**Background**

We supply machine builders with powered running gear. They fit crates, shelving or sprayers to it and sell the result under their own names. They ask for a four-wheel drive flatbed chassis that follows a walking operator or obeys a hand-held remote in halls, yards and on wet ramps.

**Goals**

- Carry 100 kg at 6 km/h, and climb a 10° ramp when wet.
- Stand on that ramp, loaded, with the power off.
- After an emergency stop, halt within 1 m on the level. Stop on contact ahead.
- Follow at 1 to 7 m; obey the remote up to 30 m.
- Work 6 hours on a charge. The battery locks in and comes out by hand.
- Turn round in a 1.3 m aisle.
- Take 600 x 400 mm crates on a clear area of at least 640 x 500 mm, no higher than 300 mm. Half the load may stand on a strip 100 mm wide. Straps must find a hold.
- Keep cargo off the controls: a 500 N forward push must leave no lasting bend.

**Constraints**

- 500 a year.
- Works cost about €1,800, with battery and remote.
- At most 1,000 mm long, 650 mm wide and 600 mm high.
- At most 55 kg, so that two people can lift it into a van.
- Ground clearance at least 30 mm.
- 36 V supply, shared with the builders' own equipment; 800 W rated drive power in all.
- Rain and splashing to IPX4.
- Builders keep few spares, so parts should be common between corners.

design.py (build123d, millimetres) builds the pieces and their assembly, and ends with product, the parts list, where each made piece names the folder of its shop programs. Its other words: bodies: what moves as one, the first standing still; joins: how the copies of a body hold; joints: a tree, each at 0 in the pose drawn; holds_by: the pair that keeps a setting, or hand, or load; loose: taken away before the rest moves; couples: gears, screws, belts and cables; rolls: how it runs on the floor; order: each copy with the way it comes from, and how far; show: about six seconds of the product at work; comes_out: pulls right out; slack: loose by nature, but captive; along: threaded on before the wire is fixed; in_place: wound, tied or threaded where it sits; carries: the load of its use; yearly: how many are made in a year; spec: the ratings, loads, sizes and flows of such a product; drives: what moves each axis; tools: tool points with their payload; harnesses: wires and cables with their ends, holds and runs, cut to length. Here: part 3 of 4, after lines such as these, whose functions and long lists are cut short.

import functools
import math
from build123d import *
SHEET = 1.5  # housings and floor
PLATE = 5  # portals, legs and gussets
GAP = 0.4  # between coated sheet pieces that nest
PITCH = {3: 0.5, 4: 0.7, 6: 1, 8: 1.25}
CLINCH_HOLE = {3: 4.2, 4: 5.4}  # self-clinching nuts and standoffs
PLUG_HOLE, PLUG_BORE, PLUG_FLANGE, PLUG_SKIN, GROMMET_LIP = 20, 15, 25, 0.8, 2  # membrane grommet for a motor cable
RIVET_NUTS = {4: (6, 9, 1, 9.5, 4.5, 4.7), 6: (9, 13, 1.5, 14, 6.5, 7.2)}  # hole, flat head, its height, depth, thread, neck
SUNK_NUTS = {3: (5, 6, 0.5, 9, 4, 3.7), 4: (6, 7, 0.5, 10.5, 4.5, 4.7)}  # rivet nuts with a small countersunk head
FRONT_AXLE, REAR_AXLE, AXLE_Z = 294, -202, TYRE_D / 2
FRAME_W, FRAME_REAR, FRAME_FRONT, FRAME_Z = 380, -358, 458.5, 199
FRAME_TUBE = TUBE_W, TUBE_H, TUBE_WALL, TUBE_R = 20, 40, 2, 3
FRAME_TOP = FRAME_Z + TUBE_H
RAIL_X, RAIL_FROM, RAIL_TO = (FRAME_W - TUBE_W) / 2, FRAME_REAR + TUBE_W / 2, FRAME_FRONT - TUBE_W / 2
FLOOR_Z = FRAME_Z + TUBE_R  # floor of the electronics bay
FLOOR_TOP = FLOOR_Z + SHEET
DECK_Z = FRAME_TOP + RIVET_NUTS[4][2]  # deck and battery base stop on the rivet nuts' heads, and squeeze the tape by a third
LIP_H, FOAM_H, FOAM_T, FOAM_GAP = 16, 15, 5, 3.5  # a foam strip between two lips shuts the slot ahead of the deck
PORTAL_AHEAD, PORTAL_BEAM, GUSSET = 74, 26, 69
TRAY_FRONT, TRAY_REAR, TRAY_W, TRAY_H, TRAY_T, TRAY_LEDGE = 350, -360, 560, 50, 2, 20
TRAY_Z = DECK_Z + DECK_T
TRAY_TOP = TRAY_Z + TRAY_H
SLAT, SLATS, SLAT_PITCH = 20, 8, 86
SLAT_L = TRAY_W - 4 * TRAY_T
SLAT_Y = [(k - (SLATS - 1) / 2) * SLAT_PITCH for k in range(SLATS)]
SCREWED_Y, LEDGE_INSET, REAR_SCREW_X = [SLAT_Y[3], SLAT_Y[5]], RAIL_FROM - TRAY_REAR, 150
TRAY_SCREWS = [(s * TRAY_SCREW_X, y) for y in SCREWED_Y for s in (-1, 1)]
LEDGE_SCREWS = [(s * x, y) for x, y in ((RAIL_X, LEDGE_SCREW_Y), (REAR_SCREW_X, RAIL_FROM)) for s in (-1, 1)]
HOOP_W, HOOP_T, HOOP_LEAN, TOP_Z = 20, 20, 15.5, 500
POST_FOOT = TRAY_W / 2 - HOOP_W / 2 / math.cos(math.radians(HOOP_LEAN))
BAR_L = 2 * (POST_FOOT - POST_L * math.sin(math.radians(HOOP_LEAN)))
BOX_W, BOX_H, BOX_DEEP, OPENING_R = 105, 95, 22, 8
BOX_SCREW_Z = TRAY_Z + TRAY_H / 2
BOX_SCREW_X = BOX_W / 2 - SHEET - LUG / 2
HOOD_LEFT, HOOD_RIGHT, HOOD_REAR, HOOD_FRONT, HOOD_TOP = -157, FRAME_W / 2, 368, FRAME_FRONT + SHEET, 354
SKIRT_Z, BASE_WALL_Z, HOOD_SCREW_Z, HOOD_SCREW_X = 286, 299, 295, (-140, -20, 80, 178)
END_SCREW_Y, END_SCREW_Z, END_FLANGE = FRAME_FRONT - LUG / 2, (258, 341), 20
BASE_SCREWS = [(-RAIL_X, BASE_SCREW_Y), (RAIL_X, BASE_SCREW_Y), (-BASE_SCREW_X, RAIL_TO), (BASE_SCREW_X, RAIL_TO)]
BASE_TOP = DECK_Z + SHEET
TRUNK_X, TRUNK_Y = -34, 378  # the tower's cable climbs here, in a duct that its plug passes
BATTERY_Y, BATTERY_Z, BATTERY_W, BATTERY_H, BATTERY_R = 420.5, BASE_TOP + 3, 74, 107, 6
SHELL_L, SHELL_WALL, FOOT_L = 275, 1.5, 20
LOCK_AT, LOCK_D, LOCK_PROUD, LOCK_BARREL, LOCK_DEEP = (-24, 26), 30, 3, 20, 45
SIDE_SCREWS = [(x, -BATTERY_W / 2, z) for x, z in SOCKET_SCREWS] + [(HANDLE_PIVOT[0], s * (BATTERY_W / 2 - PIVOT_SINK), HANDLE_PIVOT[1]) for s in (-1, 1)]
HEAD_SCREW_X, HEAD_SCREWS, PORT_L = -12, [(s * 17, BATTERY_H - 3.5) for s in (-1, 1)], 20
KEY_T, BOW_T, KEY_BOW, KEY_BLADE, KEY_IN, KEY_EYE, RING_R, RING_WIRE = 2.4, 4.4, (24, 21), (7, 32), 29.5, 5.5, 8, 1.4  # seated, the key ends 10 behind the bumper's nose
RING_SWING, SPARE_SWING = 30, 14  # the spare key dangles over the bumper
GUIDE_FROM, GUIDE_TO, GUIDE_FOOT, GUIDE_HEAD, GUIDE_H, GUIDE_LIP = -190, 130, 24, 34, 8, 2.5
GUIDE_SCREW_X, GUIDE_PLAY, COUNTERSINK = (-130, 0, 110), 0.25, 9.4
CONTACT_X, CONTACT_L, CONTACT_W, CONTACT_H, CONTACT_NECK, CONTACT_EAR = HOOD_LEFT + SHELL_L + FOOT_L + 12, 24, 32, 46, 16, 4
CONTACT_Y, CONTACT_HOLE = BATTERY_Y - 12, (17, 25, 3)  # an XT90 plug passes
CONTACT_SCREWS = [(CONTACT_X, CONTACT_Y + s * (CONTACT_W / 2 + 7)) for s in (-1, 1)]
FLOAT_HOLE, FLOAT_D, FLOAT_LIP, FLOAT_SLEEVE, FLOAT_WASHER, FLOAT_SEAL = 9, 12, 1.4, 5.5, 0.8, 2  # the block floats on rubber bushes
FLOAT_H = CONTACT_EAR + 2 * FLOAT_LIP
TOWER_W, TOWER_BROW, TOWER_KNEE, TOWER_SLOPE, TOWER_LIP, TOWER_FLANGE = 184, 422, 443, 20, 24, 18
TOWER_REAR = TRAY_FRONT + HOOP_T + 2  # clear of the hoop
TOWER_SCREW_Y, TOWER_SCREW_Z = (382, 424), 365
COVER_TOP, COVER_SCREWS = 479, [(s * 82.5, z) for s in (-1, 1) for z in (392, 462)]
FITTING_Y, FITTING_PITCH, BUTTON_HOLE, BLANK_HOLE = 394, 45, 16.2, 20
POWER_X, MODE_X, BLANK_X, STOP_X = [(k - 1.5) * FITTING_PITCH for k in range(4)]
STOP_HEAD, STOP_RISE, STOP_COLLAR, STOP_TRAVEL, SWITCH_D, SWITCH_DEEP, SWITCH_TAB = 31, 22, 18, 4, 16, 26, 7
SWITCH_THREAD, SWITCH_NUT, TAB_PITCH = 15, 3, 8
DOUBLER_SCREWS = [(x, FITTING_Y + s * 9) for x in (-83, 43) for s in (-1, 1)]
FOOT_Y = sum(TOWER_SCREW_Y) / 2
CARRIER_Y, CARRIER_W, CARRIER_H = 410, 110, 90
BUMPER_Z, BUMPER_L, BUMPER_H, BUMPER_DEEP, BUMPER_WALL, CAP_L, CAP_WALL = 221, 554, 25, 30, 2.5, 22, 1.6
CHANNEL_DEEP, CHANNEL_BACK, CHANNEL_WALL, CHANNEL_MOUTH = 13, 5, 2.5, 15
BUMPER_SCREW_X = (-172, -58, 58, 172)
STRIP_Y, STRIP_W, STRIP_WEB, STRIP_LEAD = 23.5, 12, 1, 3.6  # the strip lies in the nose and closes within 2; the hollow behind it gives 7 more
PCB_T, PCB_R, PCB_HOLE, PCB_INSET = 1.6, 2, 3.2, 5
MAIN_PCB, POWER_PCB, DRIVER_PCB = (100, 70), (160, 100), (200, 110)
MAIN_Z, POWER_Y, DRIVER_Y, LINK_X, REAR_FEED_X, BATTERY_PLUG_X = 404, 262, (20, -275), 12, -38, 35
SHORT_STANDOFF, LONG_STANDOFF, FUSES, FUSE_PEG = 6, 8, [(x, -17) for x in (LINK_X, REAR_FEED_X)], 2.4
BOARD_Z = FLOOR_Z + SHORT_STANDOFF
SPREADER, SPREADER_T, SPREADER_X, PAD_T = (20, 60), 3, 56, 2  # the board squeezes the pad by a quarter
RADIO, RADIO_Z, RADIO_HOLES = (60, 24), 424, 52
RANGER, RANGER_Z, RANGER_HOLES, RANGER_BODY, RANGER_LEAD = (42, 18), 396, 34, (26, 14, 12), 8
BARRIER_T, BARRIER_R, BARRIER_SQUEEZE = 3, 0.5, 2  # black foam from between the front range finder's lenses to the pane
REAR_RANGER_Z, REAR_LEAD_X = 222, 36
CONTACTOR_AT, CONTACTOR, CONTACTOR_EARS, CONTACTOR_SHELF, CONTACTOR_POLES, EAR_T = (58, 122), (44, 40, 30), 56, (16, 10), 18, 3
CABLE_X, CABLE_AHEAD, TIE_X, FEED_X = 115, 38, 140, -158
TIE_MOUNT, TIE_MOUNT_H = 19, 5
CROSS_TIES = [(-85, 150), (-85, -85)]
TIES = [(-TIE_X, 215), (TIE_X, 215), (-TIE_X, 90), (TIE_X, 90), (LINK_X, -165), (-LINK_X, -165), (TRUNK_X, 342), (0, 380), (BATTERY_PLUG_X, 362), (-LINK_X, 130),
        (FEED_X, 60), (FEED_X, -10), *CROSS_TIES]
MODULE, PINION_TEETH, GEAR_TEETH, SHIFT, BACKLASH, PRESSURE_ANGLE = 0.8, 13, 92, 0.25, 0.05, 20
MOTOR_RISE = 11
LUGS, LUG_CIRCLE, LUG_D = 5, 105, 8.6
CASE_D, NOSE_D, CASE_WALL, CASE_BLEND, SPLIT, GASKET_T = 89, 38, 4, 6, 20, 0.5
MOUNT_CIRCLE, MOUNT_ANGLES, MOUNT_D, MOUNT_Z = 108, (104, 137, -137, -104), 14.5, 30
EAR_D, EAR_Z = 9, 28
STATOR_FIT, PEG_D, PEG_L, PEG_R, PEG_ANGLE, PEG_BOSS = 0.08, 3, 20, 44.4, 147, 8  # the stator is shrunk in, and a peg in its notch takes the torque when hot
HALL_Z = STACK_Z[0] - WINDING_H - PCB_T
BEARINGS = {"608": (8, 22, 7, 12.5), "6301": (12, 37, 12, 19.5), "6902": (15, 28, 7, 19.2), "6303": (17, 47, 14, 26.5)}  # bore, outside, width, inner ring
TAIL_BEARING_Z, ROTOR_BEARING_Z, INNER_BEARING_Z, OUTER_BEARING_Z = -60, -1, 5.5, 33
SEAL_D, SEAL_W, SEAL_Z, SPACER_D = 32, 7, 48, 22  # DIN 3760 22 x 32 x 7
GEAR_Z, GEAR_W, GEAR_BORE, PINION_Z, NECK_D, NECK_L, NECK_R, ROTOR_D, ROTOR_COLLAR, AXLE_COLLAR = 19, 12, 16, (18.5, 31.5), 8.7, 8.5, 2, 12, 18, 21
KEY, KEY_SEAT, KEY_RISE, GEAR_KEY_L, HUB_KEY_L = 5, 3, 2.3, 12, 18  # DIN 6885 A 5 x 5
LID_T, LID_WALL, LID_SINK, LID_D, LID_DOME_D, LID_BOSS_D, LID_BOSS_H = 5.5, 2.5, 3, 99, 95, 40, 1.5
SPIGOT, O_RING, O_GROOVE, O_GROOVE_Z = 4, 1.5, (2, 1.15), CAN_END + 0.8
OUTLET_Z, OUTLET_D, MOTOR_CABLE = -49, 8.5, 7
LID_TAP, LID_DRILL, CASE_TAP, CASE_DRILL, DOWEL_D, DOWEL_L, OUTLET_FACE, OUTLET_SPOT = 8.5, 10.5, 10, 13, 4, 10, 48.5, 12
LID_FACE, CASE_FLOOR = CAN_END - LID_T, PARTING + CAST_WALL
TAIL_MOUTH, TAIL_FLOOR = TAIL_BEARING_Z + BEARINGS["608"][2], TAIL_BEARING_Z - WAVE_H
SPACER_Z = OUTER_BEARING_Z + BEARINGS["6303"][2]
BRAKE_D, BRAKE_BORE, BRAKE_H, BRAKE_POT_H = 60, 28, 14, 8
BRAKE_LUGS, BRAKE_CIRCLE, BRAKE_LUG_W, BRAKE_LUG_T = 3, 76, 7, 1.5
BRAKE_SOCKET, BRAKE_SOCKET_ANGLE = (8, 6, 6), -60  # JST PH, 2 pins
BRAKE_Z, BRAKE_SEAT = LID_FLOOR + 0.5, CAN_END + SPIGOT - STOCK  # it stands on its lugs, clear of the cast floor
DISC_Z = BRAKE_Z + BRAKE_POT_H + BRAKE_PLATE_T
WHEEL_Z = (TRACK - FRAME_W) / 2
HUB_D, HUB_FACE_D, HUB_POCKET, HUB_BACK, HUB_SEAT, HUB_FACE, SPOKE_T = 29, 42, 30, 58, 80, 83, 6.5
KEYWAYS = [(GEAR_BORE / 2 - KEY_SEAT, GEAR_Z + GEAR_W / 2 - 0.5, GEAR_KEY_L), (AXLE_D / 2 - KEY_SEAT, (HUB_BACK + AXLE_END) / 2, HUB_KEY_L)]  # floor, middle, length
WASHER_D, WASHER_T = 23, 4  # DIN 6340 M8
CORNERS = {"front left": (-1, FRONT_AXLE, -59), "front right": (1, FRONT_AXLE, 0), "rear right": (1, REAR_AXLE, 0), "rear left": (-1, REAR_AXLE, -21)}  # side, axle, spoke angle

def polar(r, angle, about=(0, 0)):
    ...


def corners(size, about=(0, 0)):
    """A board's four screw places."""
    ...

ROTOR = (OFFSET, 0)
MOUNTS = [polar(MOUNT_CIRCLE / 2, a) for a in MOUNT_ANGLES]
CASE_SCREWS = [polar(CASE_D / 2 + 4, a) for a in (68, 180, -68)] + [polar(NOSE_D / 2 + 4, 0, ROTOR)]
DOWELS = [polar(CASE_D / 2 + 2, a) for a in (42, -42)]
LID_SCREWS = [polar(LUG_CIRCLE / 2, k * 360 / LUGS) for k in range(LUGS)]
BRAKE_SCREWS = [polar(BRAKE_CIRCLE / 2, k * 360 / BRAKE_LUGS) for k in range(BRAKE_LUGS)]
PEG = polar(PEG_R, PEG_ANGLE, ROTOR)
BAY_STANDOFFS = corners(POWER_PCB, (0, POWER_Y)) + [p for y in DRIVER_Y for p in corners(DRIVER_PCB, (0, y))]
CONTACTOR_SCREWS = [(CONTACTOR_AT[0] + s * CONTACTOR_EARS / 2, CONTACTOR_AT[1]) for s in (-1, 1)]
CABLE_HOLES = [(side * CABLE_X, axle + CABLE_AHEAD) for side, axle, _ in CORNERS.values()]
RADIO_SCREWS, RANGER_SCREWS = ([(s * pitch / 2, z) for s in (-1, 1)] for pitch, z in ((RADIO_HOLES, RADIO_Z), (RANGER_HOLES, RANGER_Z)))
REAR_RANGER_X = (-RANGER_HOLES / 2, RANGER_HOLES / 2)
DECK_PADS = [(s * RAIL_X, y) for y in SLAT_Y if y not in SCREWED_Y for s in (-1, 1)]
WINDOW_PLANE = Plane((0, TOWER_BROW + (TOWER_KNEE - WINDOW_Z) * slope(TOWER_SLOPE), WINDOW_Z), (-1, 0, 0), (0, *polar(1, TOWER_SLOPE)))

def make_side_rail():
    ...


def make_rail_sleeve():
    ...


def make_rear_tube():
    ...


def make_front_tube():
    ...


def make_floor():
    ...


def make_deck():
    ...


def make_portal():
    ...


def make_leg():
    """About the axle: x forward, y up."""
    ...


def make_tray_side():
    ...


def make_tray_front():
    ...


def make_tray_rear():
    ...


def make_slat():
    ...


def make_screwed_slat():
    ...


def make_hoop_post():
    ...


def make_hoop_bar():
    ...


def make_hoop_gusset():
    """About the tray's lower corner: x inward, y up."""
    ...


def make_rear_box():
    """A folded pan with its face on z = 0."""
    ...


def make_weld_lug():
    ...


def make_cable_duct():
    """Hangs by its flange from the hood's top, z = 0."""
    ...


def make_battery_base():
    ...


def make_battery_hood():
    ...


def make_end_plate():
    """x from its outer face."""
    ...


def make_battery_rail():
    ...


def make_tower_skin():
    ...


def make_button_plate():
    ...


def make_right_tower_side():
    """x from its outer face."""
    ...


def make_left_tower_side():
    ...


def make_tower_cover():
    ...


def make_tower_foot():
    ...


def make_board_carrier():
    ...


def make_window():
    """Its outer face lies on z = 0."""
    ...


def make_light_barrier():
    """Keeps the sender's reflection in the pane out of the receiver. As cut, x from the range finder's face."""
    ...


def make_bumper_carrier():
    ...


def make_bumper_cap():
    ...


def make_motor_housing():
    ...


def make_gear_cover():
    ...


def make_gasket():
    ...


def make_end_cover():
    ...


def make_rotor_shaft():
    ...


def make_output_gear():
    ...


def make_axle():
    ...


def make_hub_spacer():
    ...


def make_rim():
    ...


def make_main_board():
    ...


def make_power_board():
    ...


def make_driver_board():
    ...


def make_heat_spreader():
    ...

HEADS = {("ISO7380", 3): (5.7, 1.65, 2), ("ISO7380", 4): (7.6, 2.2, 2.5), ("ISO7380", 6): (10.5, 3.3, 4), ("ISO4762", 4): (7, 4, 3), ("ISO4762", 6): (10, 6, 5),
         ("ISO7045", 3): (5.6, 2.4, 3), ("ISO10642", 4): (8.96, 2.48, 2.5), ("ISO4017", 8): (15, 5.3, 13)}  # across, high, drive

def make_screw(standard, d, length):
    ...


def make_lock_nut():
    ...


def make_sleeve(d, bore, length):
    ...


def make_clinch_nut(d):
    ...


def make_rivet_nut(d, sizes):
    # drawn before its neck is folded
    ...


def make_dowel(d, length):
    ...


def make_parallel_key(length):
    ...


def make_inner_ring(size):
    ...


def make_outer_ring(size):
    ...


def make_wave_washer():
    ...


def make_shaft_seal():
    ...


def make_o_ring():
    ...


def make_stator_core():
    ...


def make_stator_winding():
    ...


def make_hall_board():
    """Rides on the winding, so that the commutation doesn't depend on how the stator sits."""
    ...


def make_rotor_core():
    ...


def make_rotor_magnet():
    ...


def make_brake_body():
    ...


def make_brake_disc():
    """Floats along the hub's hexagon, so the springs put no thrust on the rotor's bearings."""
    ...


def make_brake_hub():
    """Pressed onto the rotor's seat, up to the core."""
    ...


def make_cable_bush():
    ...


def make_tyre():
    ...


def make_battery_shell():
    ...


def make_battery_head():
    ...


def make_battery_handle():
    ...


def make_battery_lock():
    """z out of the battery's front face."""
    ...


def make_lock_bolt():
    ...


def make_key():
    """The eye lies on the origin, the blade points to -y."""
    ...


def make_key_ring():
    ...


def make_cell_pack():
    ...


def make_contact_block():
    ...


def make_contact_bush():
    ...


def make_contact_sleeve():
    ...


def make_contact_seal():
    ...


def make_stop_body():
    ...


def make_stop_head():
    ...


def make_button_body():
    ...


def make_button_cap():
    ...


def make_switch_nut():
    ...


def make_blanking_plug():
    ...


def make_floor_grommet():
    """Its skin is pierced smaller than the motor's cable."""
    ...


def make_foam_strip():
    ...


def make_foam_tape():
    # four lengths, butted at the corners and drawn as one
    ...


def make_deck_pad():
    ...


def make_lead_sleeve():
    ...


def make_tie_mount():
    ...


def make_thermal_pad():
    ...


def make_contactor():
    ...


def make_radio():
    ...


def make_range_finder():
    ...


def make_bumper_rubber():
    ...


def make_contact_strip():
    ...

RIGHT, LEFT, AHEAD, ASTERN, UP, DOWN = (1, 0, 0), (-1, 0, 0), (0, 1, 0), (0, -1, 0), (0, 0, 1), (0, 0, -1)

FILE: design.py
def place(origin, z, x=None):
    """A piece's origin, with the ways its own z and x point."""
    return Location(Plane(origin, x or (AHEAD if z[0] else RIGHT), z))


DRIVES = [place((side * FRAME_W / 2, axle, AXLE_Z), (side, 0, 0), (0, *polar(1, 180 - MOTOR_RISE))) for side, axle, _ in CORNERS.values()]
MOTORS = [drive * Pos(ROTOR) for drive in DRIVES]
WHEELS = [drive * Rot(0, 0, spin) for drive, (_, _, spin) in zip(DRIVES, CORNERS.values())]
ROTORS = [motor * Rot(0, 0, -spin * GEAR_TEETH / PINION_TEETH) for motor, (_, _, spin) in zip(MOTORS, CORNERS.values())]
GEAR_KEY, HUB_KEY = [place((floor, 0, z), RIGHT, UP) for floor, z, _ in KEYWAYS]
HOUSING, BUMPER, BATTERY = Pos(0, HOOD_REAR, DECK_Z), Pos(0, HOOD_FRONT, BUMPER_Z), Pos(HOOD_LEFT, BATTERY_Y, BATTERY_Z)
TUBE_Z, SLAT_Z, HOOP_Y = FRAME_Z + TUBE_H / 2, TRAY_Z + TRAY_T + SLAT / 2, TRAY_FRONT + HOOP_T / 2
FOOT_X = TOWER_W / 2 - SHEET - GAP
MAIN_Y, SENSOR_Y = CARRIER_Y + SHEET - LONG_STANDOFF, CARRIER_Y + SHORT_STANDOFF
RANGER_Y = CARRIER_Y + LONG_STANDOFF
RANGER_FACE = RANGER_Y + RANGER_BODY[2]
LOCK_X, LOCK_Z = HOOD_LEFT + LOCK_AT[0], BATTERY_Z + LOCK_AT[1]
BOLT_Z = BASE_TOP + GUIDE_H + 0.5  # drawn back, with the key in the lock
EYE_Y = BATTERY_Y + BATTERY_W / 2 - KEY_IN + KEY_BLADE[1] + KEY_BOW[1] - KEY_EYE
UPPER_RING = Pos(LOCK_X - RING_R, EYE_Y, LOCK_Z) * Rot(RING_SWING, 0, 0)
LOWER_RING = UPPER_RING * Pos(0, 0, RING_WIRE + 0.1 - 2 * RING_R)
SPARE_KEY = LOWER_RING * Rot(SPARE_SWING - RING_SWING, 0, 0) * Pos(0, 0, 0.4 - RING_R - (KEY_EYE - RING_WIRE) / 2)
REAR_BOX, CONTACT = (0, TRAY_REAR - BOX_DEEP, TRAY_TOP - BOX_H / 2), Pos(CONTACT_X, CONTACT_Y, BASE_TOP + FLOAT_LIP)
SPREADERS = [(s * SPREADER_X, y) for y in DRIVER_Y for s in (-1, 1)]

if __name__ == "__main__":
    rail, portal, leg, tray_side, slat, screwed_slat = make_side_rail(), make_portal(), make_leg(), make_tray_side(), make_slat(), make_screwed_slat()

    post, lug, foot, cap, driver, spreader = make_hoop_post(), make_weld_lug(), make_tower_foot(), make_bumper_cap(), make_driver_board(), make_heat_spreader()
    housing, gear_cover, end_cover, gasket, rotor_shaft = make_motor_housing(), make_gear_cover(), make_end_cover(), make_gasket(), make_rotor_shaft()
    gear, axle, spacer, rim, tyre = make_output_gear(), make_axle(), make_hub_spacer(), make_rim(), make_tyre()
    stator, winding, hall_board, core, magnet, bush = make_stator_core(), make_stator_winding(), make_hall_board(), make_rotor_core(), make_rotor_magnet(), make_cable_bush()
    brake_body, brake_disc, brake_hub = make_brake_body(), make_brake_disc(), make_brake_hub()
    inner, outer = ({size: ring(size) for size in BEARINGS} for ring in (make_inner_ring, make_outer_ring))
    wave_washer, seal, o_ring, dowel, peg, lock_nut = make_wave_washer(), make_shaft_seal(), make_o_ring(), make_dowel(DOWEL_D, DOWEL_L), make_dowel(PEG_D, PEG_L), make_lock_nut()
    rail_sleeve, hoop_gusset, floor_grommet, deck_pad, window, range_finder = make_rail_sleeve(), make_hoop_gusset(), make_floor_grommet(), make_deck_pad(), make_window(), make_range_finder()
    (frame_nut, rivet_nut), (sensor_nut, bumper_nut) = ([make_rivet_nut(d, sizes) for d in sizes] for sizes in (RIVET_NUTS, SUNK_NUTS))
    gear_key, hub_key, washer = make_parallel_key(GEAR_KEY_L), make_parallel_key(HUB_KEY_L), make_sleeve(WASHER_D, 8.4, WASHER_T)
    clinch_3, clinch_4, short_standoff, long_standoff = make_clinch_nut(3), make_clinch_nut(4), make_sleeve(CLINCH_HOLE[3], 3, SHORT_STANDOFF), make_sleeve(CLINCH_HOLE[3], 3, LONG_STANDOFF)
    m3x6, m3x10, m3x12 = (make_screw("ISO7045", 3, length) for length in (6, 10, 12))
    m4x8, m4x12, m4x16, m4x20 = (make_screw("ISO7380", 4, length) for length in (8, 12, 16, 20))
    rail_screw, case_screw, tray_screw = make_screw("ISO10642", 4, 12), make_screw("ISO4762", 4, 16), make_screw("ISO7380", 6, 60)
    mount_bolt, wheel_bolt, m3x20 = make_screw("ISO4762", 6, 45), make_screw("ISO4017", 8, 20), make_screw("ISO7045", 3, 20)
    lead_sleeve, tie_mount, pad, key, key_ring = make_lead_sleeve(), make_tie_mount(), make_thermal_pad(), make_key(), make_key_ring()
    button_body, button_cap, switch_nut = make_button_body(), make_button_cap(), make_switch_nut()
    contact_bush, contact_sleeve, plate_screw = make_contact_bush(), make_contact_sleeve(), make_screw("ISO7380", 3, 6)
    assembly = Compound(children=[
        *[place((s * RAIL_X, RAIL_FROM, TUBE_Z), AHEAD, (s, 0, 0)) * rail for s in (-1, 1)],  # Side rail
        place((-RAIL_X, RAIL_TO, TUBE_Z), RIGHT) * make_front_tube(),  # Front tube-1
        place((-RAIL_X, RAIL_FROM, TUBE_Z), RIGHT, ASTERN) * make_rear_tube(),  # Rear tube-1
        *[Pos(x, y, FRAME_Z) * rail_sleeve for x, y in TRAY_SCREWS],  # Rail sleeve
        *[place((x, y, FRAME_TOP), DOWN) * frame_nut for x, y in LEDGE_SCREWS + BASE_SCREWS],  # Frame nut
        *[place((x, FRAME_FRONT, BUMPER_Z), ASTERN) * bumper_nut for x in BUMPER_SCREW_X],  # Bumper nut
        *[place((x, FRAME_REAR, REAR_RANGER_Z), AHEAD) * sensor_nut for x in REAR_RANGER_X],  # Sensor nut
        Pos(0, 0, FLOOR_Z) * make_floor(),  # Floor-1
        *[place((0, y + PORTAL_AHEAD, FRAME_Z), ASTERN) * portal for y in (FRONT_AXLE, REAR_AXLE)],  # Portal
        *[place((side * (FRAME_W - PLATE) / 2 - PLATE / 2, y, AXLE_Z), RIGHT) * leg for side, y, _ in CORNERS.values()],  # Leg
        Pos(0, 0, FRAME_TOP) * make_foam_tape(),  # Foam tape-1
        Pos(0, 0, DECK_Z) * make_deck(),  # Deck-1
        *[Pos(x, y, TRAY_Z) * deck_pad for x, y in DECK_PADS],  # Deck pad
        Pos(0, HOOD_REAR - SHEET, DECK_Z + LIP_H - 0.5) * make_foam_strip(),  # Foam strip-1
        *[place((s * TRAY_W / 2, (TRAY_FRONT + TRAY_REAR) / 2, TRAY_Z), UP, (0, s, 0)) * tray_side for s in (-1, 1)],  # Tray side
        place((0, TRAY_FRONT, TRAY_Z), UP, LEFT) * make_tray_front(),  # Tray front-1
        Pos(0, TRAY_REAR, TRAY_Z) * make_tray_rear(),  # Tray rear-1
        *[place((-SLAT_L / 2, y, SLAT_Z), RIGHT) * slat for y in SLAT_Y if y not in SCREWED_Y],  # Slat
        *[place((-SLAT_L / 2, y, SLAT_Z), RIGHT) * screwed_slat for y in SCREWED_Y],  # Screwed slat
        *[Pos(x, y, TRAY_Z + TRAY_T) * rivet_nut for x, y in TRAY_SCREWS],  # Rivet nut
        *[place((x, y, FRAME_Z), DOWN) * tray_screw for x, y in TRAY_SCREWS],  # Tray screw
        *[Pos(x, y, TRAY_Z + TRAY_T) * m4x16 for x, y in LEDGE_SCREWS],  # Ledge screw
        *[Pos(0, HOOP_Y, TRAY_Z) * Rot(0, 0, a) * Pos(POST_FOOT, 0) * Rot(0, -HOOP_LEAN, 0) * post for a in (180, 0)],  # Hoop post
        place((-BAR_L / 2, HOOP_Y, TOP_Z - HOOP_W / 2), RIGHT, UP) * make_hoop_bar(),  # Hoop bar-1
        *[place((s * TRAY_W / 2, TRAY_FRONT + PLATE / 2, TRAY_Z), (0, s, 0), (-s, 0, 0)) * hoop_gusset for s in (-1, 1)],  # Hoop gusset
        place(REAR_BOX, AHEAD) * make_rear_box(),  # Rear box-1
        *[place((s * BOX_SCREW_X, TRAY_REAR, BOX_SCREW_Z), ASTERN) * lug for s in (-1, 1)],  # Weld lug
        *[place((HOOD_RIGHT - SHEET, END_SCREW_Y, z), LEFT) * lug for z in END_SCREW_Z],  # Weld lug
        *[place((s * BOX_SCREW_X, TRAY_REAR + TRAY_T, BOX_SCREW_Z), AHEAD) * m4x8 for s in (-1, 1)],  # Box screw
        HOUSING * make_battery_base(),  # Battery base-1
        *[Pos(x, y, BASE_TOP) * m4x12 for x, y in BASE_SCREWS],  # Base screw
        *[place((x, y, DECK_Z), DOWN) * clinch_4 for x, y in [(x, BATTERY_Y) for x in GUIDE_SCREW_X] + CONTACT_SCREWS],  # Base nut
        Pos(0, BATTERY_Y, BASE_TOP) * make_battery_rail(),  # Battery rail-1
        *[Pos(x, BATTERY_Y, BASE_TOP + GUIDE_H - (COUNTERSINK - HEADS["ISO10642", 4][0]) / 2) * rail_screw for x in GUIDE_SCREW_X],  # Rail screw
        CONTACT * make_contact_block(),  # Contact block-1
        CONTACT * make_contact_seal(),  # Contact seal-1
        *[Pos(x, y, BASE_TOP) * contact_bush for x, y in CONTACT_SCREWS],  # Contact bush
        *[Pos(x, y, BASE_TOP) * contact_sleeve for x, y in CONTACT_SCREWS],  # Contact sleeve
        *[Pos(x, y, BASE_TOP + FLOAT_H + FLOAT_WASHER) * m4x12 for x, y in CONTACT_SCREWS],  # Contact screw
        HOUSING * make_battery_hood(),  # Battery hood-1
        Pos(HOOD_RIGHT, 0) * HOUSING * make_end_plate(),  # End plate-1
        *[place((x, HOOD_REAR + SHEET, HOOD_SCREW_Z), AHEAD) * clinch_3 for x in HOOD_SCREW_X[:-1]],  # Hood nut
        place((HOOD_SCREW_X[-1], HOOD_REAR + 2 * SHEET, HOOD_SCREW_Z), AHEAD) * clinch_3,  # Hood nut-4
        *[place((x, HOOD_REAR - SHEET, HOOD_SCREW_Z), ASTERN) * m3x6 for x in HOOD_SCREW_X],  # Hood screw
        *[place((HOOD_RIGHT, END_SCREW_Y, z), RIGHT) * m4x8 for z in END_SCREW_Z],  # End plate screw
        HOUSING * make_tower_skin(),  # Tower skin-1
        Pos(TOWER_W / 2, 0) * HOUSING * make_right_tower_side(),  # Right tower side-1
        Pos(-TOWER_W / 2, 0) * HOUSING * make_left_tower_side(),  # Left tower side-1
        place((0, TOWER_REAR, HOOD_TOP), ASTERN) * make_tower_cover(),  # Tower cover-1
        *[place((x, TOWER_REAR + SHEET, z), AHEAD) * clinch_4 for x, z in COVER_SCREWS],  # Cover nut
        *[place((x, TOWER_REAR - SHEET, z), ASTERN) * m4x8 for x, z in COVER_SCREWS],  # Cover screw
        *[place((s * FOOT_X, FOOT_Y, HOOD_TOP), UP, (0, s, 0)) * foot for s in (-1, 1)],  # Tower foot
        *[place((s * (FOOT_X - SHEET), y, TOWER_SCREW_Z), (-s, 0, 0)) * clinch_4 for s in (-1, 1) for y in TOWER_SCREW_Y],  # Foot nut
        *[place((s * TOWER_W / 2, y, TOWER_SCREW_Z), (s, 0, 0)) * m4x8 for s in (-1, 1) for y in TOWER_SCREW_Y],  # Tower screw
        Location(WINDOW_PLANE) * window,  # Window-1
        Pos(0, FITTING_Y, TOP_Z - 2 * SHEET) * make_button_plate(),  # Button plate-1
        *[place((x, y, TOP_Z - 2 * SHEET), DOWN) * clinch_3 for x, y in DOUBLER_SCREWS],  # Plate nut
        *[Pos(x, y, TOP_Z) * plate_screw for x, y in DOUBLER_SCREWS],  # Plate screw
        Pos(STOP_X, FITTING_Y, TOP_Z) * make_stop_body(),  # Stop button body-1
        Pos(STOP_X, FITTING_Y, TOP_Z) * make_stop_head(),  # Stop button head-1
        *[Pos(x, FITTING_Y, TOP_Z) * button_body for x in (POWER_X, MODE_X)],  # Push button body
        *[Pos(x, FITTING_Y, TOP_Z) * button_cap for x in (POWER_X, MODE_X)],  # Push button cap
        *[Pos(x, FITTING_Y, z) * switch_nut for x, z in ((POWER_X, TOP_Z - SHEET), (MODE_X, TOP_Z - SHEET), (STOP_X, TOP_Z))],  # Switch nut
        Pos(BLANK_X, FITTING_Y, TOP_Z) * make_blanking_plug(),  # Blanking plug-1
        Pos(0, CARRIER_Y, HOOD_TOP) * make_board_carrier(),  # Board carrier-1
        *[place((x, CARRIER_Y + SHEET, z), ASTERN) * long_standoff for x, z in corners(MAIN_PCB, (0, MAIN_Z))],  # Long standoff
        *[place((x, CARRIER_Y, z), AHEAD) * long_standoff for x, z in RANGER_SCREWS],  # Long standoff
        *[Pos(x, y, FLOOR_Z) * short_standoff for x, y in BAY_STANDOFFS],  # Short standoff
        *[place((x, CARRIER_Y, z), AHEAD) * short_standoff for x, z in RADIO_SCREWS],  # Short standoff
        place((0, MAIN_Y, MAIN_Z), ASTERN) * make_main_board(),  # Main board-1
        Pos(0, POWER_Y, BOARD_Z) * make_power_board(),  # Power board-1
        *[Pos(0, y, BOARD_Z) * driver for y in DRIVER_Y],  # Driver board
        place((0, SENSOR_Y, RADIO_Z), AHEAD) * make_radio(),  # Radio-1
        place((0, RANGER_Y, RANGER_Z), AHEAD) * range_finder,  # Range finder-1
        place((-BARRIER_T / 2, RANGER_FACE, RANGER_Z), RIGHT) * make_light_barrier(),  # Light barrier-1
        place((0, FRAME_REAR, REAR_RANGER_Z), ASTERN) * range_finder,  # Range finder-2
        *[place((x, FRAME_REAR - PCB_T, REAR_RANGER_Z), ASTERN) * m3x12 for x in REAR_RANGER_X],  # Sensor screw
        *[Pos(x, y, BOARD_Z + PCB_T) * m3x6 for x, y in BAY_STANDOFFS],  # Board screw
        *[place((x, y + PCB_T, z), AHEAD) * m3x6 for y, screws in ((SENSOR_Y, RADIO_SCREWS), (RANGER_Y, RANGER_SCREWS)) for x, z in screws],  # Board screw
        *[place((x, MAIN_Y - PCB_T, z), ASTERN) * m3x6 for x, z in corners(MAIN_PCB, (0, MAIN_Z))],  # Board screw
        *[Pos(x, y, FLOOR_TOP) * spreader for x, y in SPREADERS],  # Heat spreader
        *[Pos(x, y, FLOOR_TOP + SPREADER_T) * pad for x, y in SPREADERS],  # Thermal pad
        Pos(*CONTACTOR_AT, FLOOR_TOP) * make_contactor(),  # Contactor-1
        *[place((x, y, FLOOR_Z), DOWN) * clinch_4 for x, y in CONTACTOR_SCREWS],  # Floor nut
        *[Pos(x, y, FLOOR_TOP + EAR_T) * m4x8 for x, y in CONTACTOR_SCREWS],  # Contactor screw
        *[Pos(x, y, FLOOR_TOP) * floor_grommet for x, y in CABLE_HOLES],  # Floor grommet
        Pos(TRUNK_X, TRUNK_Y, HOOD_TOP) * make_cable_duct(),  # Cable duct-1
        *[Pos(*at, FLOOR_TOP) * Rot(0, 0, 90 * (at in CROSS_TIES)) * tie_mount for at in TIES],  # Tie mount
        BUMPER * make_bumper_carrier(),  # Bumper carrier-1
        *[place((x, HOOD_FRONT + CHANNEL_BACK, BUMPER_Z), AHEAD) * m4x20 for x in BUMPER_SCREW_X],  # Bumper screw
        BUMPER * place((0, CHANNEL_BACK, 0), AHEAD) * lead_sleeve,  # Lead grommet-1
        place((REAR_LEAD_X, FRAME_REAR, REAR_RANGER_Z), ASTERN) * lead_sleeve,  # Lead grommet-2
        BUMPER * make_bumper_rubber(),  # Bumper rubber-1
        BUMPER * make_contact_strip(),  # Contact strip-1
        *[BUMPER * place((s * BUMPER_L / 2, 0, 0), (-s, 0, 0)) * cap for s in (-1, 1)],  # Bumper cap
        BATTERY * make_battery_shell(),  # Battery shell-1
        BATTERY * make_battery_head(),  # Battery head-1
        *[BATTERY * place((HEAD_SCREW_X, y, z), LEFT) * m3x20 for y, z in HEAD_SCREWS],  # Battery screw
        *[BATTERY * place(at, AHEAD if at[1] > 0 else ASTERN) * m3x6 for at in SIDE_SCREWS],  # Side screw
        BATTERY * Pos(SHELL_L / 2 - 20, 0, (BATTERY_H + GUIDE_H) / 2 - 1) * make_cell_pack(),  # Cell pack-1
        BATTERY * make_battery_handle(),  # Battery handle-1
        place((LOCK_X, BATTERY_Y + BATTERY_W / 2, LOCK_Z), AHEAD) * make_battery_lock(),  # Battery lock-1
        Pos(LOCK_X, BATTERY_Y, BOLT_Z) * make_lock_bolt(),  # Lock bolt-1
        Pos(LOCK_X, EYE_Y, LOCK_Z) * key,  # Battery key-1
        UPPER_RING * Rot(90, 0, 0) * key_ring,  # Key ring-1
        LOWER_RING * Rot(0, 90, 0) * key_ring,  # Key ring-2
        SPARE_KEY * Rot(90, 0, 0) * key,  # Battery key-2
        *[drive * housing for drive in DRIVES],  # Motor housing
        *[drive * Pos(0, 0, SPLIT) * gasket for drive in DRIVES],  # Gasket
        *[drive * gear_cover for drive in DRIVES],  # Gear cover
        *[motor * end_cover for motor in MOTORS],  # End cover
        *[motor * stator for motor in MOTORS],  # Stator core
        *[motor * winding for motor in MOTORS],  # Stator winding
        *[motor * hall_board for motor in MOTORS],  # Hall board
        *[drive * Pos(*PEG, CASE_FLOOR - PEG_L) * peg for drive in DRIVES],  # Stator peg
        *[motor * Pos(0, 0, TAIL_FLOOR) * wave_washer for motor in MOTORS],  # Wave washer
        *[motor * Pos(0, 0, O_GROOVE_Z + O_GROOVE[0] / 2) * o_ring for motor in MOTORS],  # O-ring
        *[motor * place((x, y, LID_FACE + LID_SINK), DOWN) * m3x10 for motor in MOTORS for x, y in LID_SCREWS],  # End cover screw
        *[motor * brake_body for motor in MOTORS],  # Brake body
        *[motor * Pos(x, y, BRAKE_SEAT + BRAKE_LUG_T) * m3x6 for motor in MOTORS for x, y in BRAKE_SCREWS],  # Brake screw
        *[motor * place((-OUTLET_FACE, 0, OUTLET_Z), LEFT) * bush for motor in MOTORS],  # Cable bush
        *[drive * Pos(x, y, SPLIT - DOWEL_L / 2) * dowel for drive in DRIVES for x, y in DOWELS],  # Dowel
        *[drive * Pos(x, y, EAR_Z) * case_screw for drive in DRIVES for x, y in CASE_SCREWS],  # Case screw
        *[drive * place((x, y, -PLATE), DOWN) * mount_bolt for drive in DRIVES for x, y in MOUNTS],  # Mount bolt
        *[drive * Rot(0, 0, a) * Pos(MOUNT_CIRCLE / 2, 0, MOUNT_Z) * Rot(0, 0, 30) * lock_nut for drive in DRIVES for a in MOUNT_ANGLES],  # Mount nut
        *[drive * Pos(0, 0, SEAL_Z) * seal for drive in DRIVES],  # Shaft seal
        *[rotor * rotor_shaft for rotor in ROTORS],  # Rotor shaft
        *[rotor * core for rotor in ROTORS],  # Rotor core
        *[rotor * magnet for rotor in ROTORS],  # Rotor magnet
        *[rotor * brake_hub for rotor in ROTORS],  # Brake hub
        *[rotor * brake_disc for rotor in ROTORS],  # Brake disc
        *[rotor * Pos(0, 0, TAIL_BEARING_Z) * inner["608"] for rotor in ROTORS],  # Tail bearing inner
        *[motor * Pos(0, 0, TAIL_BEARING_Z) * outer["608"] for motor in MOTORS],  # Tail bearing outer
        *[rotor * Pos(0, 0, ROTOR_BEARING_Z) * inner["6902"] for rotor in ROTORS],  # Pinion bearing inner
        *[motor * Pos(0, 0, ROTOR_BEARING_Z) * outer["6902"] for motor in MOTORS],  # Pinion bearing outer
        *[wheel * Pos(0, 0, INNER_BEARING_Z) * inner["6301"] for wheel in WHEELS],  # Axle bearing inner
        *[drive * Pos(0, 0, INNER_BEARING_Z) * outer["6301"] for drive in DRIVES],  # Axle bearing outer
        *[wheel * Pos(0, 0, OUTER_BEARING_Z) * inner["6303"] for wheel in WHEELS],  # Wheel bearing inner
        *[drive * Pos(0, 0, OUTER_BEARING_Z) * outer["6303"] for drive in DRIVES],  # Wheel bearing outer
        *[wheel * axle for wheel in WHEELS],  # Axle
        *[wheel * Pos(0, 0, GEAR_Z) * gear for wheel in WHEELS],  # Output gear
        *[wheel * GEAR_KEY * gear_key for wheel in WHEELS],  # Gear key
        *[wheel * HUB_KEY * hub_key for wheel in WHEELS],  # Hub key
        *[wheel * Pos(0, 0, SPACER_Z) * spacer for wheel in WHEELS],  # Hub spacer
        *[wheel * rim for wheel in WHEELS],  # Rim
        *[wheel * Pos(0, 0, WHEEL_Z) * tyre for wheel in WHEELS],  # Tyre
        *[wheel * Pos(0, 0, HUB_SEAT) * washer for wheel in WHEELS],  # Wheel washer
        *[wheel * Pos(0, 0, HUB_SEAT + WASHER_T) * wheel_bolt for wheel in WHEELS],  # Wheel bolt
    ])


# ---------------------------------------------------------------- Product
def some(name, last, first=1):
    return [f"{name}-{k}" for k in range(first, last + 1)]


def of_drive(n, *names, each=1):
    """The copies that belong to drive n."""
    return [copy for name in names for copy in some(name, n * each, (n - 1) * each + 1)]


def put(copies, way=None, travel=40):
    step = {"put": [copies] if isinstance(copies, str) else copies}
    return step | {"from": list(way), "travel": travel} if way else step


def group(name, steps, way, travel):
    return [{"group": name, "steps": steps}, put("@" + name, way, travel)]


def joined(kind, copy, others):
    return [[other, copy, kind] for other in others]


def made(material, finish, *names, **more):
    return {name: {"folder": name.lower().replace(" ", "_"), "material": material, "finish": finish, **more} for name in names}


def unit(name, material, finish, grams, **more):
    return {"bought": name, "material": material, "finish": finish, "grams": grams, **more}


def standard(name, *pieces, **more):
    return {piece: {"bought": name, **more} for piece in pieces}


def thread(male, d, pitch, z0, z1):
    return [{"male": male, "d": d, "pitch": pitch, "from": [0, 0, z0], "to": [0, 0, z1]}]


def rivet_nut_thread(d, sizes):
    deep, threaded = sizes[d][3:5]
    return thread(False, d, PITCH[d], deep - threaded, deep)


def tube_under(x, y):
    return f"Side rail-{1 + (x > 0)}" if abs(x) == RAIL_X else "Front tube-1" if y > 0 else "Rear tube-1"


def way_of(location, way):
    return tuple((location * Pos(way)).position - location.position)


def bearing(n, name):
    return of_drive(n, f"{name} bearing inner", f"{name} bearing outer")


def gearmotor_steps(n, side):
    """The housing is heated to 120 C for the stator. It and the gear cover are warmed to 80 C, so that the bearings drop in without a load on their balls.
    As the end cover goes on, the pinion is turned until the brake's hub enters its disc."""
    out, inward, one = (side, 0, 0), (-side, 0, 0), functools.partial(of_drive, n)
    rotor = [put(one("Rotor shaft")), put(one("Rotor core", "Rotor magnet"), inward, 70), put(one("Brake hub"), inward), put(bearing(n, "Pinion"), out), put(bearing(n, "Tail"), inward)]
    lid = [put(one("End cover")), put(one("Brake body", "Brake disc"), out), put(one("Brake screw", each=BRAKE_LUGS), out), put(one("O-ring"), out), put(one("Wave washer"), out)]
    axle = [put(one("Axle")), put(one("Gear key"), way_of(WHEELS[n - 1], RIGHT)), put(one("Output gear"), inward), put(bearing(n, "Axle"), inward), put(bearing(n, "Wheel"), out, 70)]
    steps = [put(one("Motor housing")), put(one("Dowel", each=2), out), put(one("Stator peg"), out), put(one("Stator core", "Stator winding", "Hall board"), inward, 70), put(one("Cable bush"), way_of(DRIVES[n - 1], LEFT)),
             *group(f"rotor {n}", rotor, inward, 100), *group(f"end cover {n}", lid, inward, 40), put(one("End cover screw", each=LUGS), inward),
             *group(f"axle {n}", axle, out, 40), put(one("Gasket"), out, 80), *group(f"gear cover {n}", [put(one("Gear cover")), put(one("Shaft seal"), inward)], out, 80),
             put(one("Case screw", each=4), out), put(one("Hub spacer"), out, 60)]
    return [*group(f"gearmotor {n}", steps, out, 100), put(one("Mount bolt", each=4), inward, 55), put(one("Mount nut", each=4), out)]


def wheel_steps(n, side):
    out, one = (side, 0, 0), functools.partial(of_drive, n)
    return [put(one("Hub key"), way_of(WHEELS[n - 1], RIGHT), 20), *group(f"wheel {n}", [put(one("Rim")), put(one("Tyre"), out, 70)], out, 70), put(one("Wheel washer"), out), put(one("Wheel bolt"), out)]


def drive_joins(n):
    one = functools.partial(of_drive, n)
    return [*joined("press", f"Motor housing-{n}", one("Axle bearing outer", "Cable bush", "Stator core", "Stator peg") + one("Dowel", each=2)),
            *joined("press", f"Gear cover-{n}", one("Wheel bearing outer", "Shaft seal")),
            *joined("press", f"Rotor shaft-{n}", one("Rotor core", "Brake hub", "Pinion bearing inner", "Tail bearing inner")),
            *joined("press", f"Axle-{n}", one("Output gear", "Axle bearing inner", "Wheel bearing inner")), [f"Tyre-{n}", f"Rim-{n}", "press"]]  # the tyre is warmed and stretched over the flange


BLACK, CAST = "#23252b paint", "aluminium"
MOTOR = "frameless brushless motor kit 92 x 30, 36 V 200 W, 1.7 N m at 7 A and 1125 rpm, 0.44 ohm, 2 mH, 12 slots, 10 poles, Hall sensors and thermistor"
BRAKE = "spring-applied holding brake 1.5 N m, 36 V, thin type 60 x 14 with three lugs, hexagon hub of bore 12, 65 ohm, 1.5 W held open at 10 V, 20 W for 0.2 s to open"
EDGE = "safety edge 25 x 17, made to length 554, EPDM with a contact strip in its nose, normally open, 8k2 end resistor, lead at the back"
CONTACTS = "battery contact block, 2 bullet-nosed pins, 45 A, with AWG8 leads and a foam seal"
PACK = "lithium-ion bicycle battery 36 V 15 Ah, 10S5P 18650, with 40 A protection board, thermistor, 35 A fuse and key switch, sold with its charger"
STOP, BUTTON = "emergency stop button 16 mm, 31 mm head, twist release, 1 NC, 3 A", "panel push button 16 mm, 19 mm bezel, latching, flush, 3 A"

SWITCH_BARREL = thread(True, SWITCH_D, 1, 0, -SWITCH_THREAD)
NUMBERED = [(n, name, side, axle) for n, (name, (side, axle, _)) in enumerate(CORNERS.items(), 1)]
SLAT_COPIES = some("Slat", SLATS - len(SCREWED_Y)) + some("Screwed slat", len(SCREWED_Y))
BATTERY_COPIES = ["Battery shell-1", "Battery head-1", "Cell pack-1", "Battery lock-1"]
FRAME_NUTS, BUMPER_NUTS = some("Frame nut", len(LEDGE_SCREWS + BASE_SCREWS)), some("Bumper nut", len(BUMPER_SCREW_X))
PAYLOAD, WHEEL_RATED, WHEEL_PEAK, WHEEL_SPEED = 100, 11, 31, 955  # kg, N m, N m, degrees a second: 6 km/h


def socket(board, ref, **more):
    return {"board": board, "ref": ref, **more}


def lead(copy, at, out, **more):
    return {"on": copy, "by": "lead", "at": list(at), "out": list(out), **more}


def floor_tie(k, d):
    return {"tie": f"Tie mount-{k}", "at": [*TIES[k - 1], FLOOR_TOP + TIE_MOUNT_H + d / 2], "along": RIGHT if TIES[k - 1] in CROSS_TIES else AHEAD}


def harness(name, after, a, b, way, holds=None, cover=None, **conductors):
    """One run from end a to end b."""
    via = ["a", *way, "b"]
    return {"name": name, "after": after, "ends": {"a": a, "b": b}, "holds": holds or {}, "runs": [{"via": via, "cover": cover} if cover else via], **conductors}


def pin_to_pin(size, *wires):
    return [[net, f"a.{k}", f"b.{k}", f"{size} {colour}", amps] for k, (net, colour, amps) in enumerate(wires, 1)]


def bus_wires(amps, *more):
    return pin_to_pin("AWG24", ("+12V", "red", amps), ("GND", "black", amps), ("CANH", "yellow", 0.05), ("CANL", "green", 0.05), *more)


def supply_wires(size, net, amps):
    return pin_to_pin(f"{size} silicone", ("GND", "black", amps), (net, "red", amps))


def ranger_wires():
    return pin_to_pin("AWG28", ("+5V", "red", 0.1), ("GND", "black", 0.1), ("RANGE_TX", "green", 0.01), ("RANGE_RX", "white", 0.01))


def motor_cable(n, name, side, axle):
    """Pushed in through the bush and soldered to the stator while the can is open; the brake is plugged in as the end cover goes on.
    At the driver, its plugs' housings go on once it is through the floor."""
    motor, front, letter = MOTORS[n - 1], axle > 0, "LR"[side > 0]
    (x, y), driver, board_y, mounted = CABLE_HOLES[n - 1], f"Driver board-{2 - front}", DRIVER_Y[1 - front], f"Mount nut-{4 * n}"
    out, at = way_of(motor, LEFT), lambda r, angle=180, z=OUTLET_Z: list((motor * Pos(*polar(r, angle), z)).position)
    pads = lambda s, pitch: {"on": f"Hall board-{n}", "by": "solder", "at": at(PAD_R, s * PAD_ANGLE, HALL_Z - pitch / 2), "pitch": pitch,
                             "out": way_of(motor, (*polar(1, s * (PAD_ANGLE + 90)), 0)), "row": way_of(motor, (*polar(1, s * PAD_ANGLE), 0))}
    plug = lambda ref: socket(driver, f"J{ref + (side > 0)}", fitted_in_place=True, keyed=BY_REACH, after=mounted)
    brake = {"on": f"Brake body-{n}", "by": "JST PH 2", "at": at((BRAKE_D + BRAKE_SOCKET[0]) / 2, BRAKE_SOCKET_ANGLE, BRAKE_Z + BRAKE_POT_H / 2),
             "out": way_of(motor, (*polar(1, BRAKE_SOCKET_ANGLE - 90), 0)), "row": way_of(motor, (*polar(1, BRAKE_SOCKET_ANGLE), 0))}
    ends = {"coils": pads(1, 3.5), "halls": pads(-1, 1.6), "can": {"by": "strip", "at": at(JACKET_R), "along": out}, "phases": plug(2), "sensors": plug(4), "brake": brake, "release": plug(9),
            "bay": {"by": "strip", "at": [side * TIE_X, board_y + 50, FLOOR_TOP + (TIE_MOUNT_H + MOTOR_CABLE / 2 if front else 18)], "along": AHEAD, "after": mounted}}
    holds = {"bush": {"by": f"Cable bush-{n}", "at": at(OUTLET_FACE), "along": out},
             "floor": {"by": f"Floor grommet-{n}", "at": [x, y, FLOOR_Z - GROMMET_LIP + PLUG_SKIN / 2], "along": UP, "after": mounted}}
    way = ["can", OUTLET_FACE - JACKET_R, "bush", 134, [side * 135, y, AXLE_Z + 35], "floor", 144 if front else 88, [x + side * 4, y - 27, FRAME_TOP - 7]]
    if front:
        holds |= {f"tie {k}": floor_tie(tie, MOTOR_CABLE) | {"after": mounted} for k, tie in enumerate((n, n + 2), 1)}
        way += ["tie 1", 127, "tie 2", 20]
    phases = [(letter + phase, colour, MOTOR_AMPS) for phase, colour in zip("UVW", ("yellow", "green", "blue"))]
    sensors = [(net, colour, 0.02) for net, colour in zip(("+5V", "GND", *(f"{letter}_{word}" for word in ("H1", "H2", "H3", "TEMP"))), ("red", "black", "orange", "grey", "violet", "white"))]
    coil = [(f"{letter}_BRAKE", "brown", BRAKE_AMPS), (f"{letter}_BRAKE_RETURN", "pink", BRAKE_AMPS)]
    wires, cores = [], []
    for bunch, size, inner, outer in ((phases, "1.5 mm2", "coils", "phases"), (sensors, "0.14 mm2", "halls", "sensors"), (coil, "0.14 mm2", "brake", "release")):
        for pin, (net, colour, amps) in enumerate(bunch, 1):
            core = str(len(cores) + 1)
            cores.append([net, core, core, f"{colour} {size}", amps])
            wires += [[net, f"{end}.{pin}", f"{strip}.{core}", f"{size} PTFE {colour}", amps] for end, strip in ((inner, "can"), (outer, "bay"))]
    return {"name": f"Motor {name}", "after": f"Cable bush-{n}", "ends": ends, "holds": holds, "wires": wires,
            "runs": [["coils", 50, "can"], ["halls", 50, "can"], [*way, "bay"], ["bay", 66, "phases"], ["bay", 56, "sensors"],
                     {"via": ["brake", 80, *[at(*point) for point in BRAKE_LEAD], "can"], "cover": "twisted"}, {"via": ["bay", 104, "release"], "cover": "twisted"}],
            "cables": [{"kind": "3x1.5 + 8x0.14 cable", "d": MOTOR_CABLE, "from": "can", "to": "bay", "cores": cores}]}


def button_leads(name, copy, x, ref, way, wires):
    tabs = {"on": copy, "by": "solder", "at": [x, FITTING_Y, TOP_Z - SWITCH_DEEP - SWITCH_TAB], "out": DOWN, "row": RIGHT, "pitch": TAB_PITCH}
    return harness(name, "Tower screw-4", tabs, socket(MAIN, ref), way, wires=wires)


def sensor_leads(name, at, ref, length, wires):
    edge, z = CARRIER_W / 2 + 8, at[2]
    return harness(name, "Board screw-20", lead(f"{name}-1", at, RIGHT, row=UP), socket(MAIN, ref), [length, [edge, CARRIER_Y, z], [edge, MAIN_Y - 20, z - 5]], wires=wires)


# Supply rails
#   BAT          36 V, 28 A: battery, through its 35 A fuse (under the cap on its head), key switch and contact block, to the power board; AWG8
#   VM           36 V, 28 A: behind the contactor, with a diode back to BAT
#   FRONT, REAR  36 V, 14 A each: from VM through a 20 A fuse to each driver; AWG12. On the driver, a 10 A fuse for each motor, and behind it 1 A for its holding brake
#   +12V         12 V, 1.5 A: converter on the power board, behind a 2 A fuse; main board, drivers, stop relay
#   RUN          12 V, 0.6 A: +12V through the stop button and the stop relay; contactor coil, brake relays, gate drivers of bridges and holding brakes
#   +5V          5 V, 0.5 A: a converter on the main board and on each driver; radio, range finders, buzzer, Hall sensors
#   +3V3         3.3 V, 0.1 A: a regulator on the main board and on each driver
# Motors, sensors and controls
#   front motors   three-phase bridges of Driver board-1 (J2, J3), 7 A each and 20 A peak; Hall sensors and thermistors J4, J5; cables Motor front left and right
#   rear motors    the same on Driver board-2; cables Motor rear left and right
#   brake relays   on the drivers; they short each motor unless RUN is live
#   holding brakes one in each motor, shut by its springs; a switch on its driver (J9, J10) opens it only while RUN is live and the controller asks: 0.55 A, then 0.15 A; the Motor cables
#   stop button    main board J2, breaks RUN; cables Stop button, Tower, Contactor coil, Front bus, Rear bus
#   safety edge    power board J5; comparators drop the stop relay when it is pressed, its lead breaks, or braking lifts VM to 48 V; cable Bumper
#   backing off    while the edge is held pressed, pushing the stop button and letting it out gives RUN for about 20 s, to drive astern; the edge trips again once it has been free
#   watchdog       the stop relay's coil returns by HOLD, which the main board keeps low only while its controller pulses; cable Tower
#   range finders  front: main board J6; rear: Driver board-2 J8; cables Range finder, Rear range finder. They slow the cart to a creep before the edge touches
#   power button   main board J3, starts the 12 V converter; cables Power button, Tower
#   mode button, radio   main board J4, J5; cables of the same names
MAIN, POWER, IN_BAY, BY_REACH = "Main board-1", "Power board-1", "Contactor screw-2", "reaches its own socket only"
MOTOR_AMPS, COIL_AMPS, RUN_AMPS, BRAKE_AMPS = 7, 0.25, 0.6, 0.15
TOTAL_AMPS = len(CORNERS) * MOTOR_AMPS
PAD_R, PAD_ANGLE, JACKET_R = 34, 110, 43  # the stator's solder pads, and where the cable's jacket ends inside the can
BRAKE_LEAD = [(32, angle, DISC_Z) for angle in (-110, -140)]  # led between the brake's plates and its screw
POLES = [{"on": "Contactor-1", "by": "ring M5", "mm2": 10, "out": AHEAD, "row": UP,  # DIN 46234 5-10
          "at": [CONTACTOR_AT[0] + s * CONTACTOR_POLES / 2, CONTACTOR_AT[1] + (CONTACTOR[1] + CONTACTOR_SHELF[0]) / 2, FLOOR_TOP + CONTACTOR_SHELF[1]]} for s in (-1, 1)]
HARNESSES = [
    harness("Battery", "Base screw-4", lead("Contact block-1", (CONTACT_X, CONTACT_Y, DECK_Z), DOWN, row=AHEAD, pitch=7), socket(POWER, "J1"),
            [150, [CONTACT_X - 50, CONTACT_Y - 4, TUBE_Z - 5], "tie", 25], {"tie": floor_tie(9, 12)}, wires=supply_wires("AWG8", "BAT", TOTAL_AMPS)),
    {"name": "Contactor", "after": IN_BAY, "ends": {"board": socket(POWER, "J2"), "load": POLES[0], "line": POLES[1]}, "runs": [["board", 90, "load"], ["board", 96, "line"]],
     "wires": [["VM", "board.1", "load.1", "AWG8 silicone orange", TOTAL_AMPS], ["BAT", "board.2", "line.1", "AWG8 silicone red", TOTAL_AMPS]]},
    harness("Contactor coil", IN_BAY, lead("Contactor-1", (CONTACTOR_AT[0] + CONTACTOR[0] / 2, CONTACTOR_AT[1] + 12, FLOOR_TOP + 22), RIGHT, row=AHEAD), socket(POWER, "J7"),
            [98], cover="twisted", wires=pin_to_pin("AWG24", ("RUN", "orange", COIL_AMPS), ("GND", "black", COIL_AMPS))),
    harness("Front drive supply", IN_BAY, socket(POWER, "J3", keyed="pins here, sockets at the driver"), socket("Driver board-1", "J1"), [108], wires=supply_wires("AWG12", "FRONT>VM", 2 * MOTOR_AMPS)),
    harness("Rear drive supply", IN_BAY, socket(POWER, "J8", keyed=BY_REACH), socket("Driver board-2", "J1"), [72, "start", 145, [-TIE_X, 125, TUBE_Z + 8], "side 1", 71, "side 2", 120, "middle", 145, "end", 39],
            {name: floor_tie(k, 9) for name, k in (("start", 13), ("side 1", 11), ("side 2", 12), ("middle", 14), ("end", 5))}, wires=supply_wires("AWG12", "REAR>VM", 2 * MOTOR_AMPS)),
    harness("Front bus", IN_BAY, socket(POWER, "J6"), socket("Driver board-1", "J6"), [85, "tie", 56], {"tie": floor_tie(10, 4.5)}, "twisted", wires=bus_wires(0.5, ("RUN", "orange", 0.35))),
    harness("Rear bus", IN_BAY, socket("Driver board-1", "J7"), socket("Driver board-2", "J6"), [136, [-LINK_X, -110, TUBE_Z + 5], "tie", 56], {"tie": floor_tie(6, 4.5)}, "twisted",
            wires=bus_wires(0.3, ("RUN", "orange", 0.2))),
    *[motor_cable(*drive) for drive in NUMBERED],
    harness("Rear range finder", "Sensor screw-2", lead("Range finder-2", (RANGER_BODY[0] / 2, FRAME_REAR - RANGER_LEAD, REAR_RANGER_Z), RIGHT, row=UP), socket("Driver board-2", "J8"),
            [88, [REAR_LEAD_X, FRAME_REAR, REAR_RANGER_Z], [REAR_LEAD_X, FRAME_REAR + 30, REAR_RANGER_Z]], wires=ranger_wires()),
    harness("Bumper", "Bumper cap-2", lead("Contact strip-1", (0, HOOD_FRONT + STRIP_Y, BUMPER_Z), ASTERN), socket(POWER, "J5"),
            [104, [0, FRAME_FRONT - TUBE_W - 5, BUMPER_Z], "tie", 70], {"tie": floor_tie(8, STRIP_LEAD)},
            cables=[{"kind": "2x0.14 cable", "d": STRIP_LEAD, "from": "a", "to": "b", "cores": [["EDGE", "1", "1", "white", 0.01], ["GND", "2", "2", "brown", 0.01]]}]),
    harness("Tower", "Board screw-20", socket(POWER, "J4"), socket(MAIN, "J1"), [29, "floor", 236, [TRUNK_X, TRUNK_Y, DECK_Z], [TRUNK_X, TRUNK_Y, HOOD_TOP], [TRUNK_X, TRUNK_Y + 2, MAIN_Z - 15]], {"floor": floor_tie(7, 5)}, "twisted",
            wires=bus_wires(1, ("ARMED", "orange", RUN_AMPS), ("HOLD", "blue", 0.05), ("BUMPER", "white", 0.01), ("ON", "grey", 0.01))),
    button_leads("Stop button", "Stop button body-1", STOP_X, "J2", [72], pin_to_pin("AWG24", ("+12V", "red", RUN_AMPS), ("ARMED", "orange", RUN_AMPS))),
    button_leads("Power button", "Push button body-1", POWER_X, "J3", [72], [["ON", "a.1", "b.1", "AWG24 grey", 0.01], ["GND", "a.2", "b.3", "AWG24 black", 0.01]]),
    button_leads("Mode button", "Push button body-2", MODE_X, "J4", [60], pin_to_pin("AWG26", ("MODE", "white", 0.01), ("GND", "black", 0.01))),
    sensor_leads("Radio", (RADIO[0] / 2, SENSOR_Y + PCB_T / 2, RADIO_Z), "J5", 115,
                 pin_to_pin("AWG28", ("+5V", "red", 0.2), ("GND", "black", 0.2), ("RADIO_TX", "green", 0.01), ("RADIO_RX", "white", 0.01), ("RADIO_IRQ", "yellow", 0.01))),
    sensor_leads("Range finder", (RANGER_BODY[0] / 2, RANGER_Y + RANGER_LEAD, RANGER_Z), "J6", 116, ranger_wires()),
]

product = {
    "name": "Four-wheel-drive follow-me flatbed cart",
    "yearly": 500,
    "pieces": {
        **made("structural steel S355", BLACK, "Side rail", "Front tube", "Rear tube", "Portal", "Leg", "Hoop post", "Hoop bar", "Hoop gusset", "Weld lug", "Rail sleeve"),
        **made("mild steel S235", BLACK, "Slat", "Screwed slat", "Tray side", "Tray front", "Tray rear"),
        **made("steel DC01", BLACK, "Floor", "Deck", "Rear box", "Battery base", "Battery hood", "End plate",
               "Tower skin", "Right tower side", "Left tower side", "Tower cover", "Tower foot", "Board carrier", "Button plate"),
        **made("aluminium 6063-T6", "black anodised", "Battery rail", "Bumper carrier"),
        **made("aluminium 5052-H32", "aluminium", "Heat spreader"),
        **made("acrylic", "#121216 plastic", "Window"),
        **made("rubber EPDM", "black rubber", "Bumper cap"),
        **made("PA12", "black plastic", "Cable duct"),
        **made("FR4", "green", "Main board", "Power board", "Driver board"),
        **made("aluminium A380", CAST, "Motor housing", "Gear cover", "End cover"),
        **made("aluminium A380", CAST, "Rim", inside="black paint"),
        **made("card", "grey", "Gasket"),  # oil-proof fibre jointing
        **made("case-hardening steel 16MnCr5", "steel", "Rotor shaft", "Output gear"),
        **made("alloy steel 42CrMo4", "blackened steel", "Axle"),
        **made("stainless steel 303", "stainless steel", "Hub spacer"),
        **made("foam", "black rubber", "Light barrier"),
        "Tyre": unit("solid rubber tyre 200 x 62, for a 114 mm rim, zigzag tread", "rubber", "black rubber", 1300),
        "Stator core": unit(MOTOR, "electrical steel", "steel", 590),
        "Stator winding": unit(MOTOR, "copper", "copper", 300),
        "Hall board": unit(MOTOR, "FR4", "green", 10),
        "Rotor core": unit(MOTOR, "electrical steel", "steel", 280),
        "Rotor magnet": unit(MOTOR, "neodymium", "nickel", 106),
        # the brake is the thin kind that is built into servo motors, with coil, lugs and hub to order
        "Brake body": unit(BRAKE, "mild steel S235", "zinc steel", 175),
        "Brake disc": unit(BRAKE, "friction lining", "brown plastic", 5),
        "Brake hub": unit(BRAKE, "alloy steel 42CrMo4", "blackened steel", 25),
        "Cable bush": unit("rubber cable grommet for an 8.5 mm hole, 7 bore", "rubber", "black rubber", 0.5, flexible=True),
        "Wave washer": unit("wave spring washer for bearing 608, 21.6 x 17.8 x 0.3, 1.7 high, 28 N at 1.2", "spring steel", "bright steel", 0.3, flexible=True),
        "Shaft seal": unit("rotary shaft seal 22 x 32 x 7, type A, nbr", "rubber", "black rubber", 7),
        "O-ring": unit("O-ring 89.5 x 1.5, NBR", "rubber", "black rubber", 0.6),
        "Gear key": unit("parallel key DIN6885 A 5 x 5 x 12, steel C45", "steel C45", "bright steel", 2.1),
        "Hub key": unit("parallel key DIN6885 A 5 x 5 x 18, steel C45", "steel C45", "bright steel", 3.3),
        "Wheel washer": unit("heavy washer DIN6340 M8, 23 x 4, hardened", "steel C45", "zinc steel", 11),
        "Rivet nut": unit("blind rivet nut M6 x 15.5, flat head 13 x 1.5, steel", "zinc steel", "zinc steel", 4.3, threads=rivet_nut_thread(6, RIVET_NUTS)),
